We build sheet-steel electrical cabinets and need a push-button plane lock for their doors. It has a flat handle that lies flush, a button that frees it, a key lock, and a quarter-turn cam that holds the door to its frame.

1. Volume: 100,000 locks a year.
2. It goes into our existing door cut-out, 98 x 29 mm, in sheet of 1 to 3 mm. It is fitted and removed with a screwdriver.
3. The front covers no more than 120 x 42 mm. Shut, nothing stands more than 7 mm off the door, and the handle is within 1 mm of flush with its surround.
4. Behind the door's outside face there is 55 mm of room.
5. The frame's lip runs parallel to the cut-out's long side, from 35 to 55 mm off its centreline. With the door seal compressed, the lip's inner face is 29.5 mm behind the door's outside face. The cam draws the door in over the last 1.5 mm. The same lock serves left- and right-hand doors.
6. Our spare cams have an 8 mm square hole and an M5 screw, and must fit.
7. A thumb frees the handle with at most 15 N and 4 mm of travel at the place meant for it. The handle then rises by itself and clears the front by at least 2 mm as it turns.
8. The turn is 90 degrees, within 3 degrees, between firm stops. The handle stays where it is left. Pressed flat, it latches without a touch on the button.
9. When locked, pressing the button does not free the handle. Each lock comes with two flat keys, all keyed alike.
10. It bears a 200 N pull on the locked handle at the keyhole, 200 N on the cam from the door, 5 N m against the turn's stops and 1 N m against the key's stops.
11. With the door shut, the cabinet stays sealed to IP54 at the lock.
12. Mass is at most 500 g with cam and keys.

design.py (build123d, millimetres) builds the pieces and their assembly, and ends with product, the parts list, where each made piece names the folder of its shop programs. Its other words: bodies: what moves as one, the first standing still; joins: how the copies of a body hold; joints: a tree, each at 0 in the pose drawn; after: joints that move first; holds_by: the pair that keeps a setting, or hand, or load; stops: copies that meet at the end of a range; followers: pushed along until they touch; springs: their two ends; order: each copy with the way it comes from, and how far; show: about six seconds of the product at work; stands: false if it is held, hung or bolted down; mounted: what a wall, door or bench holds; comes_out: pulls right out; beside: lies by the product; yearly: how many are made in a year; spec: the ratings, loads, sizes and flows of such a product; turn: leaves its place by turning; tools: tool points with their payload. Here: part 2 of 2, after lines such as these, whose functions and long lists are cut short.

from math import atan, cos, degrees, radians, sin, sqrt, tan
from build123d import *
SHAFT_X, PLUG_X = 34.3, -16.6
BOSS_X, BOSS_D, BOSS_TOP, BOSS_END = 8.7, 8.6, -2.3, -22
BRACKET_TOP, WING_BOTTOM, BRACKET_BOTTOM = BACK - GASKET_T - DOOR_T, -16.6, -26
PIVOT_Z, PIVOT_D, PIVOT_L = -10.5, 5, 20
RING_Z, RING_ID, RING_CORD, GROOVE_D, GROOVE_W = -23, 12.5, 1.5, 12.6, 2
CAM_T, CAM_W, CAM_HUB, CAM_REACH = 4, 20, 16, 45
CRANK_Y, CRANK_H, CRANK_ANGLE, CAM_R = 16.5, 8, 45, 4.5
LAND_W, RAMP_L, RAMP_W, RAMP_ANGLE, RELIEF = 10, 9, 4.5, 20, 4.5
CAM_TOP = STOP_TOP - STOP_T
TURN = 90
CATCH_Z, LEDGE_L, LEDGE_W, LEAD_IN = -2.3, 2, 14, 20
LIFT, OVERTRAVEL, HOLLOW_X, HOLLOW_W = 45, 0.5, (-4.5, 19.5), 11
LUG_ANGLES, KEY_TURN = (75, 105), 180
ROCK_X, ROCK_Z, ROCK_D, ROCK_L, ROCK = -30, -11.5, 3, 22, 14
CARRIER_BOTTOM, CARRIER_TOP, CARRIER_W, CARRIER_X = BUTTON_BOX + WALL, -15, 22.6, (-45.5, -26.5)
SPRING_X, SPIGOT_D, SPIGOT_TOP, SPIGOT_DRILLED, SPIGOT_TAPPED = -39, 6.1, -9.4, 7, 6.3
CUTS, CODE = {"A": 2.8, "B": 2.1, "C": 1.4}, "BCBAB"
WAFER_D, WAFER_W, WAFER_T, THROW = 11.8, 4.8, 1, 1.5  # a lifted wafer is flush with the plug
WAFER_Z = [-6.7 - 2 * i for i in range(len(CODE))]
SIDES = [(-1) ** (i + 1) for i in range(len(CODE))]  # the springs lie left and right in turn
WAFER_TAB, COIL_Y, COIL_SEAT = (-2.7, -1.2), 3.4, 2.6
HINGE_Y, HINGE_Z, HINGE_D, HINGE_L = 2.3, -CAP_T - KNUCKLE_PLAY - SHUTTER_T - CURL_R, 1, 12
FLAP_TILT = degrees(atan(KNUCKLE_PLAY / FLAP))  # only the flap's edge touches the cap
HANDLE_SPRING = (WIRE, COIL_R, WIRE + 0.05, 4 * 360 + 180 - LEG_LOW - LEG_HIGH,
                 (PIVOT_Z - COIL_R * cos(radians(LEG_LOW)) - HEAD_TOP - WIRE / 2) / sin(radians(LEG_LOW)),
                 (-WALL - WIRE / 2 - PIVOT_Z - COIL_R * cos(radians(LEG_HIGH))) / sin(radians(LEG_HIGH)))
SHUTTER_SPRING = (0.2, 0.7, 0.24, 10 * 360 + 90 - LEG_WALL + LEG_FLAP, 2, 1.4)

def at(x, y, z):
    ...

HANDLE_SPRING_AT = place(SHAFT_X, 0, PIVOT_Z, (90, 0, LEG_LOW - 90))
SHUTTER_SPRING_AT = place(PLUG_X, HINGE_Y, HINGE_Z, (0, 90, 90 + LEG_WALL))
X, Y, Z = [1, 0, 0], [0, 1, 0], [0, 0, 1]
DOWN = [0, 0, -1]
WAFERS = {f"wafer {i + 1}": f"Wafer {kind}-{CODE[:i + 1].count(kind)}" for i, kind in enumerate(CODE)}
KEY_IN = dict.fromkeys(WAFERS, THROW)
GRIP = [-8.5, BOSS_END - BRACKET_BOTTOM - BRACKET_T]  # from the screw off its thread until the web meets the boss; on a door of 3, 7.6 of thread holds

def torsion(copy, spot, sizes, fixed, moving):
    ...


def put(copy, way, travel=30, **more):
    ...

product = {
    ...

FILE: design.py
    "joints": [
        {"name": "push", "type": "hinge", "on": "housing", "moves": "button", "at": at(ROCK_X, 0, ROCK_Z), "axis": [0, -1, 0], "range": [0, ROCK]},
        # Once the handle is up the button may be let go; folded, the pocket's walls hold the turn
        {"name": "turn", "type": "hinge", "on": "housing", "moves": "shaft", "at": at(SHAFT_X, 0, RING_Z), "axis": DOWN, "range": [0, TURN],
         "after": {"push": ROCK, "lift": LIFT}, "holds_by": ["Wave washer-1", "Housing-1"]},
        # The button's catch holds the handle at 0, and with lock at 180 the tail does too
        {"name": "lift", "type": "hinge", "on": "shaft", "moves": "handle", "at": at(SHAFT_X, 0, PIVOT_Z), "axis": Y, "range": [-OVERTRAVEL, LIFT], "after": {"push": ROCK},
         "holds_by": ["Button-1", "Handle-1"]},
        {"name": "lock", "type": "hinge", "on": "handle", "moves": "plug", "at": at(PLUG_X, 0, WAFER_Z[2]), "axis": DOWN, "range": [0, KEY_TURN],
         "after": KEY_IN, "holds_by": ["Wafer A-1", "Handle-1"]},
        {"name": "shutter", "type": "hinge", "on": "plug", "moves": "shutter", "at": at(PLUG_X, HINGE_Y, HINGE_Z), "axis": X, "range": [0, 90 + FLAP_TILT]},
        *[{"name": name, "type": "slide", "on": "plug", "moves": name, "at": at(PLUG_X, 0, z), "axis": X, "range": [0, 2 * THROW]} for name, z in zip(WAFERS, WAFER_Z)],
        {"name": "clamp", "type": "screw", "on": "housing", "moves": "bracket screw", "at": at(BOSS_X, 0, BOSS_END), "axis": Z, "pitch": 0.7,
         "range": [360 * travel / 0.7 for travel in GRIP], "comes_out": True},
        {"name": "grip", "type": "slide", "on": "housing", "moves": "bracket", "at": at(BOSS_X, 0, WING_BOTTOM), "axis": Z, "range": GRIP},
    ],
    # It is the door that presses the bracket back against its screw, and without the screw the bracket comes off
    "followers": [{"joint": "grip", "between": ["Bracket washer-1", "Spring washer-1"], "toward": -1}],
    "stops": [
        *[{"joint": "push", "at": a, "between": ["Button-1", "Carrier-1"]} for a in (0, ROCK)],
        {"joint": "lift", "at": -OVERTRAVEL, "between": ["Handle-1", "Housing-1"]},
        {"joint": "lift", "at": LIFT, "between": ["Handle-1", "Shaft-1"]},
        *[{"joint": "turn", "at": a, "between": ["Stop plate-1", "Housing-1"]} for a in (0, TURN)],
        *[{"joint": "lock", "at": a, "between": ["Tail-1", "Handle-1"]} for a in (0, KEY_TURN)],
        {"joint": "grip", "at": GRIP[1], "between": ["Bracket-1", "Housing-1"]},
        {"joint": "shutter", "at": 0, "between": ["Shutter-1", "Cap-1"]},
        {"joint": "shutter", "at": 90 + FLAP_TILT, "between": ["Shutter-1", "Plug-1"]},
        *[{"joint": name, "at": a, "between": [copy, "Handle-1"]} for name, copy in WAFERS.items() for a in (0, 2 * THROW)],
    ],
    "springs": [
        {"copy": "Button spring-1", "from": ["housing", at(SPRING_X, 0, CARRIER_TOP)], "to": ["button", at(SPRING_X, 0, CATCH_Z)]},
        torsion("Handle spring-1", HANDLE_SPRING_AT, HANDLE_SPRING, "shaft", "handle"),
        torsion("Shutter spring-1", SHUTTER_SPRING_AT, SHUTTER_SPRING, "plug", "shutter"),
        *[{"copy": f"Wafer spring-{i + 1}", "from": ["plug", at(PLUG_X + COIL_SEAT, side * COIL_Y, z)], "to": [name, at(PLUG_X + WAFER_TAB[1] - THROW, side * COIL_Y, z)]}
          for i, (name, z, side) in enumerate(zip(WAFERS, WAFER_Z, SIDES))],
    ],
    "order": [
        {"group": "flap", "steps": [{"put": ["Shutter-1"]}, put("Shutter spring-1", Y, 5), put("Shutter pin-1", X, 15)]},
        {"group": "cylinder", "steps": [
            {"put": ["Plug-1"]}, put("@flap", Z, 8), put("Cap-1", Z, 8),
            {"put": [f"Wafer spring-{i + 1}" for i in range(len(CODE))], "from": [-1, 0, 0], "travel": 15},
            {"put": list(WAFERS.values()), "from": [-1, 0, 0], "travel": 15}]},
        {"group": "handle", "steps": [
            {"put": ["Handle-1"]}, put("@cylinder", Z), put("Tail-1", DOWN), put("Tail washer-1", DOWN), put("Tail screw-1", DOWN),
            put("Handle spring-1", DOWN), put("Shaft-1", DOWN), put("Handle pin-1", Y), put("O-ring-1", DOWN)]},
        {"group": "button", "steps": [{"put": ["Carrier-1"]}, put("Button spring-1", Z), put("Button-1", Z), put("Button pin-1", Y), put("Carrier O-ring-1", DOWN)]},
        # Handle and button stand face down in a nest; the shaft and the pegs guide the housing over them
        {"put": ["@handle"]}, put("@button", [-1, 0, 0]), put("Housing-1", DOWN, 50), put("Carrier washer-1", DOWN), put("Carrier screw-1", DOWN), put("Gasket-1", DOWN, 45),
        *[put(copy, DOWN) for copy in ("Bracket-1", "Bracket washer-1", "Spring washer-1", "Bracket screw-1")],
        *[put(copy, DOWN) for copy in ("Wave washer-1", "Stop plate-1", "Cam-1", "Lock washer-1", "Cam screw-1")],
        {"put": ["Key-1", "Key-2"], "from": Y, "travel": 30},
    ],
    "show": [
        {"move": {"push": ROCK}, "seconds": 0.6}, {"move": {"lift": LIFT}, "seconds": 0.5}, {"move": {"push": 0}, "seconds": 0.3},
        {"move": {"turn": TURN}, "seconds": 1.2}, {"move": {"turn": 0}, "seconds": 1.2},
        # In closing, the handle's ledge pushes the button aside by itself
        {"move": {"push": ROCK}, "seconds": 0.3}, {"move": {"lift": 0}, "seconds": 0.7}, {"move": {"push": 0}, "seconds": 0.2},
        {"move": {"shutter": 90, **KEY_IN}, "seconds": 0.4}, {"move": {"lock": KEY_TURN}, "seconds": 0.9},
        {"move": {"shutter": 0, **dict.fromkeys(WAFERS, 0)}, "seconds": 0.3},
    ],

    "stands": False, "mounted": ["Housing-1"], "beside": ["Key-1", "Key-2"],
    "spec": {
        "grams": 410, "watts": 0, "ip": 54,
        "mates": [["Shaft-1", "M5"]],
        # Two plain screws free the lock from its door; it is drawn out by its flange, with the handle latched
        "swap": {"pull": Z, "grip": "Housing-1", "tools": True, "undo": ["Cam screw-1", "Bracket screw-1"]},
        "work": [{"drive": "clamp", "by": "hand", "out": "grip", "travel": GRIP[1] - GRIP[0], "newtons": 500}],
        "loads": [{"on": "Handle-1", "newtons": 200, "way": Z, "at": at(PLUG_X, 0, 0)},
                  {"on": "Cam-1", "newtons": 200, "way": DOWN, "at": at(SHAFT_X, CAM_REACH - RAMP_L / 2, CAM_TOP + CRANK_H)},
                  {"joint": "turn", "newton_metres": 5}, {"joint": "lock", "newton_metres": 1}],
    },
}
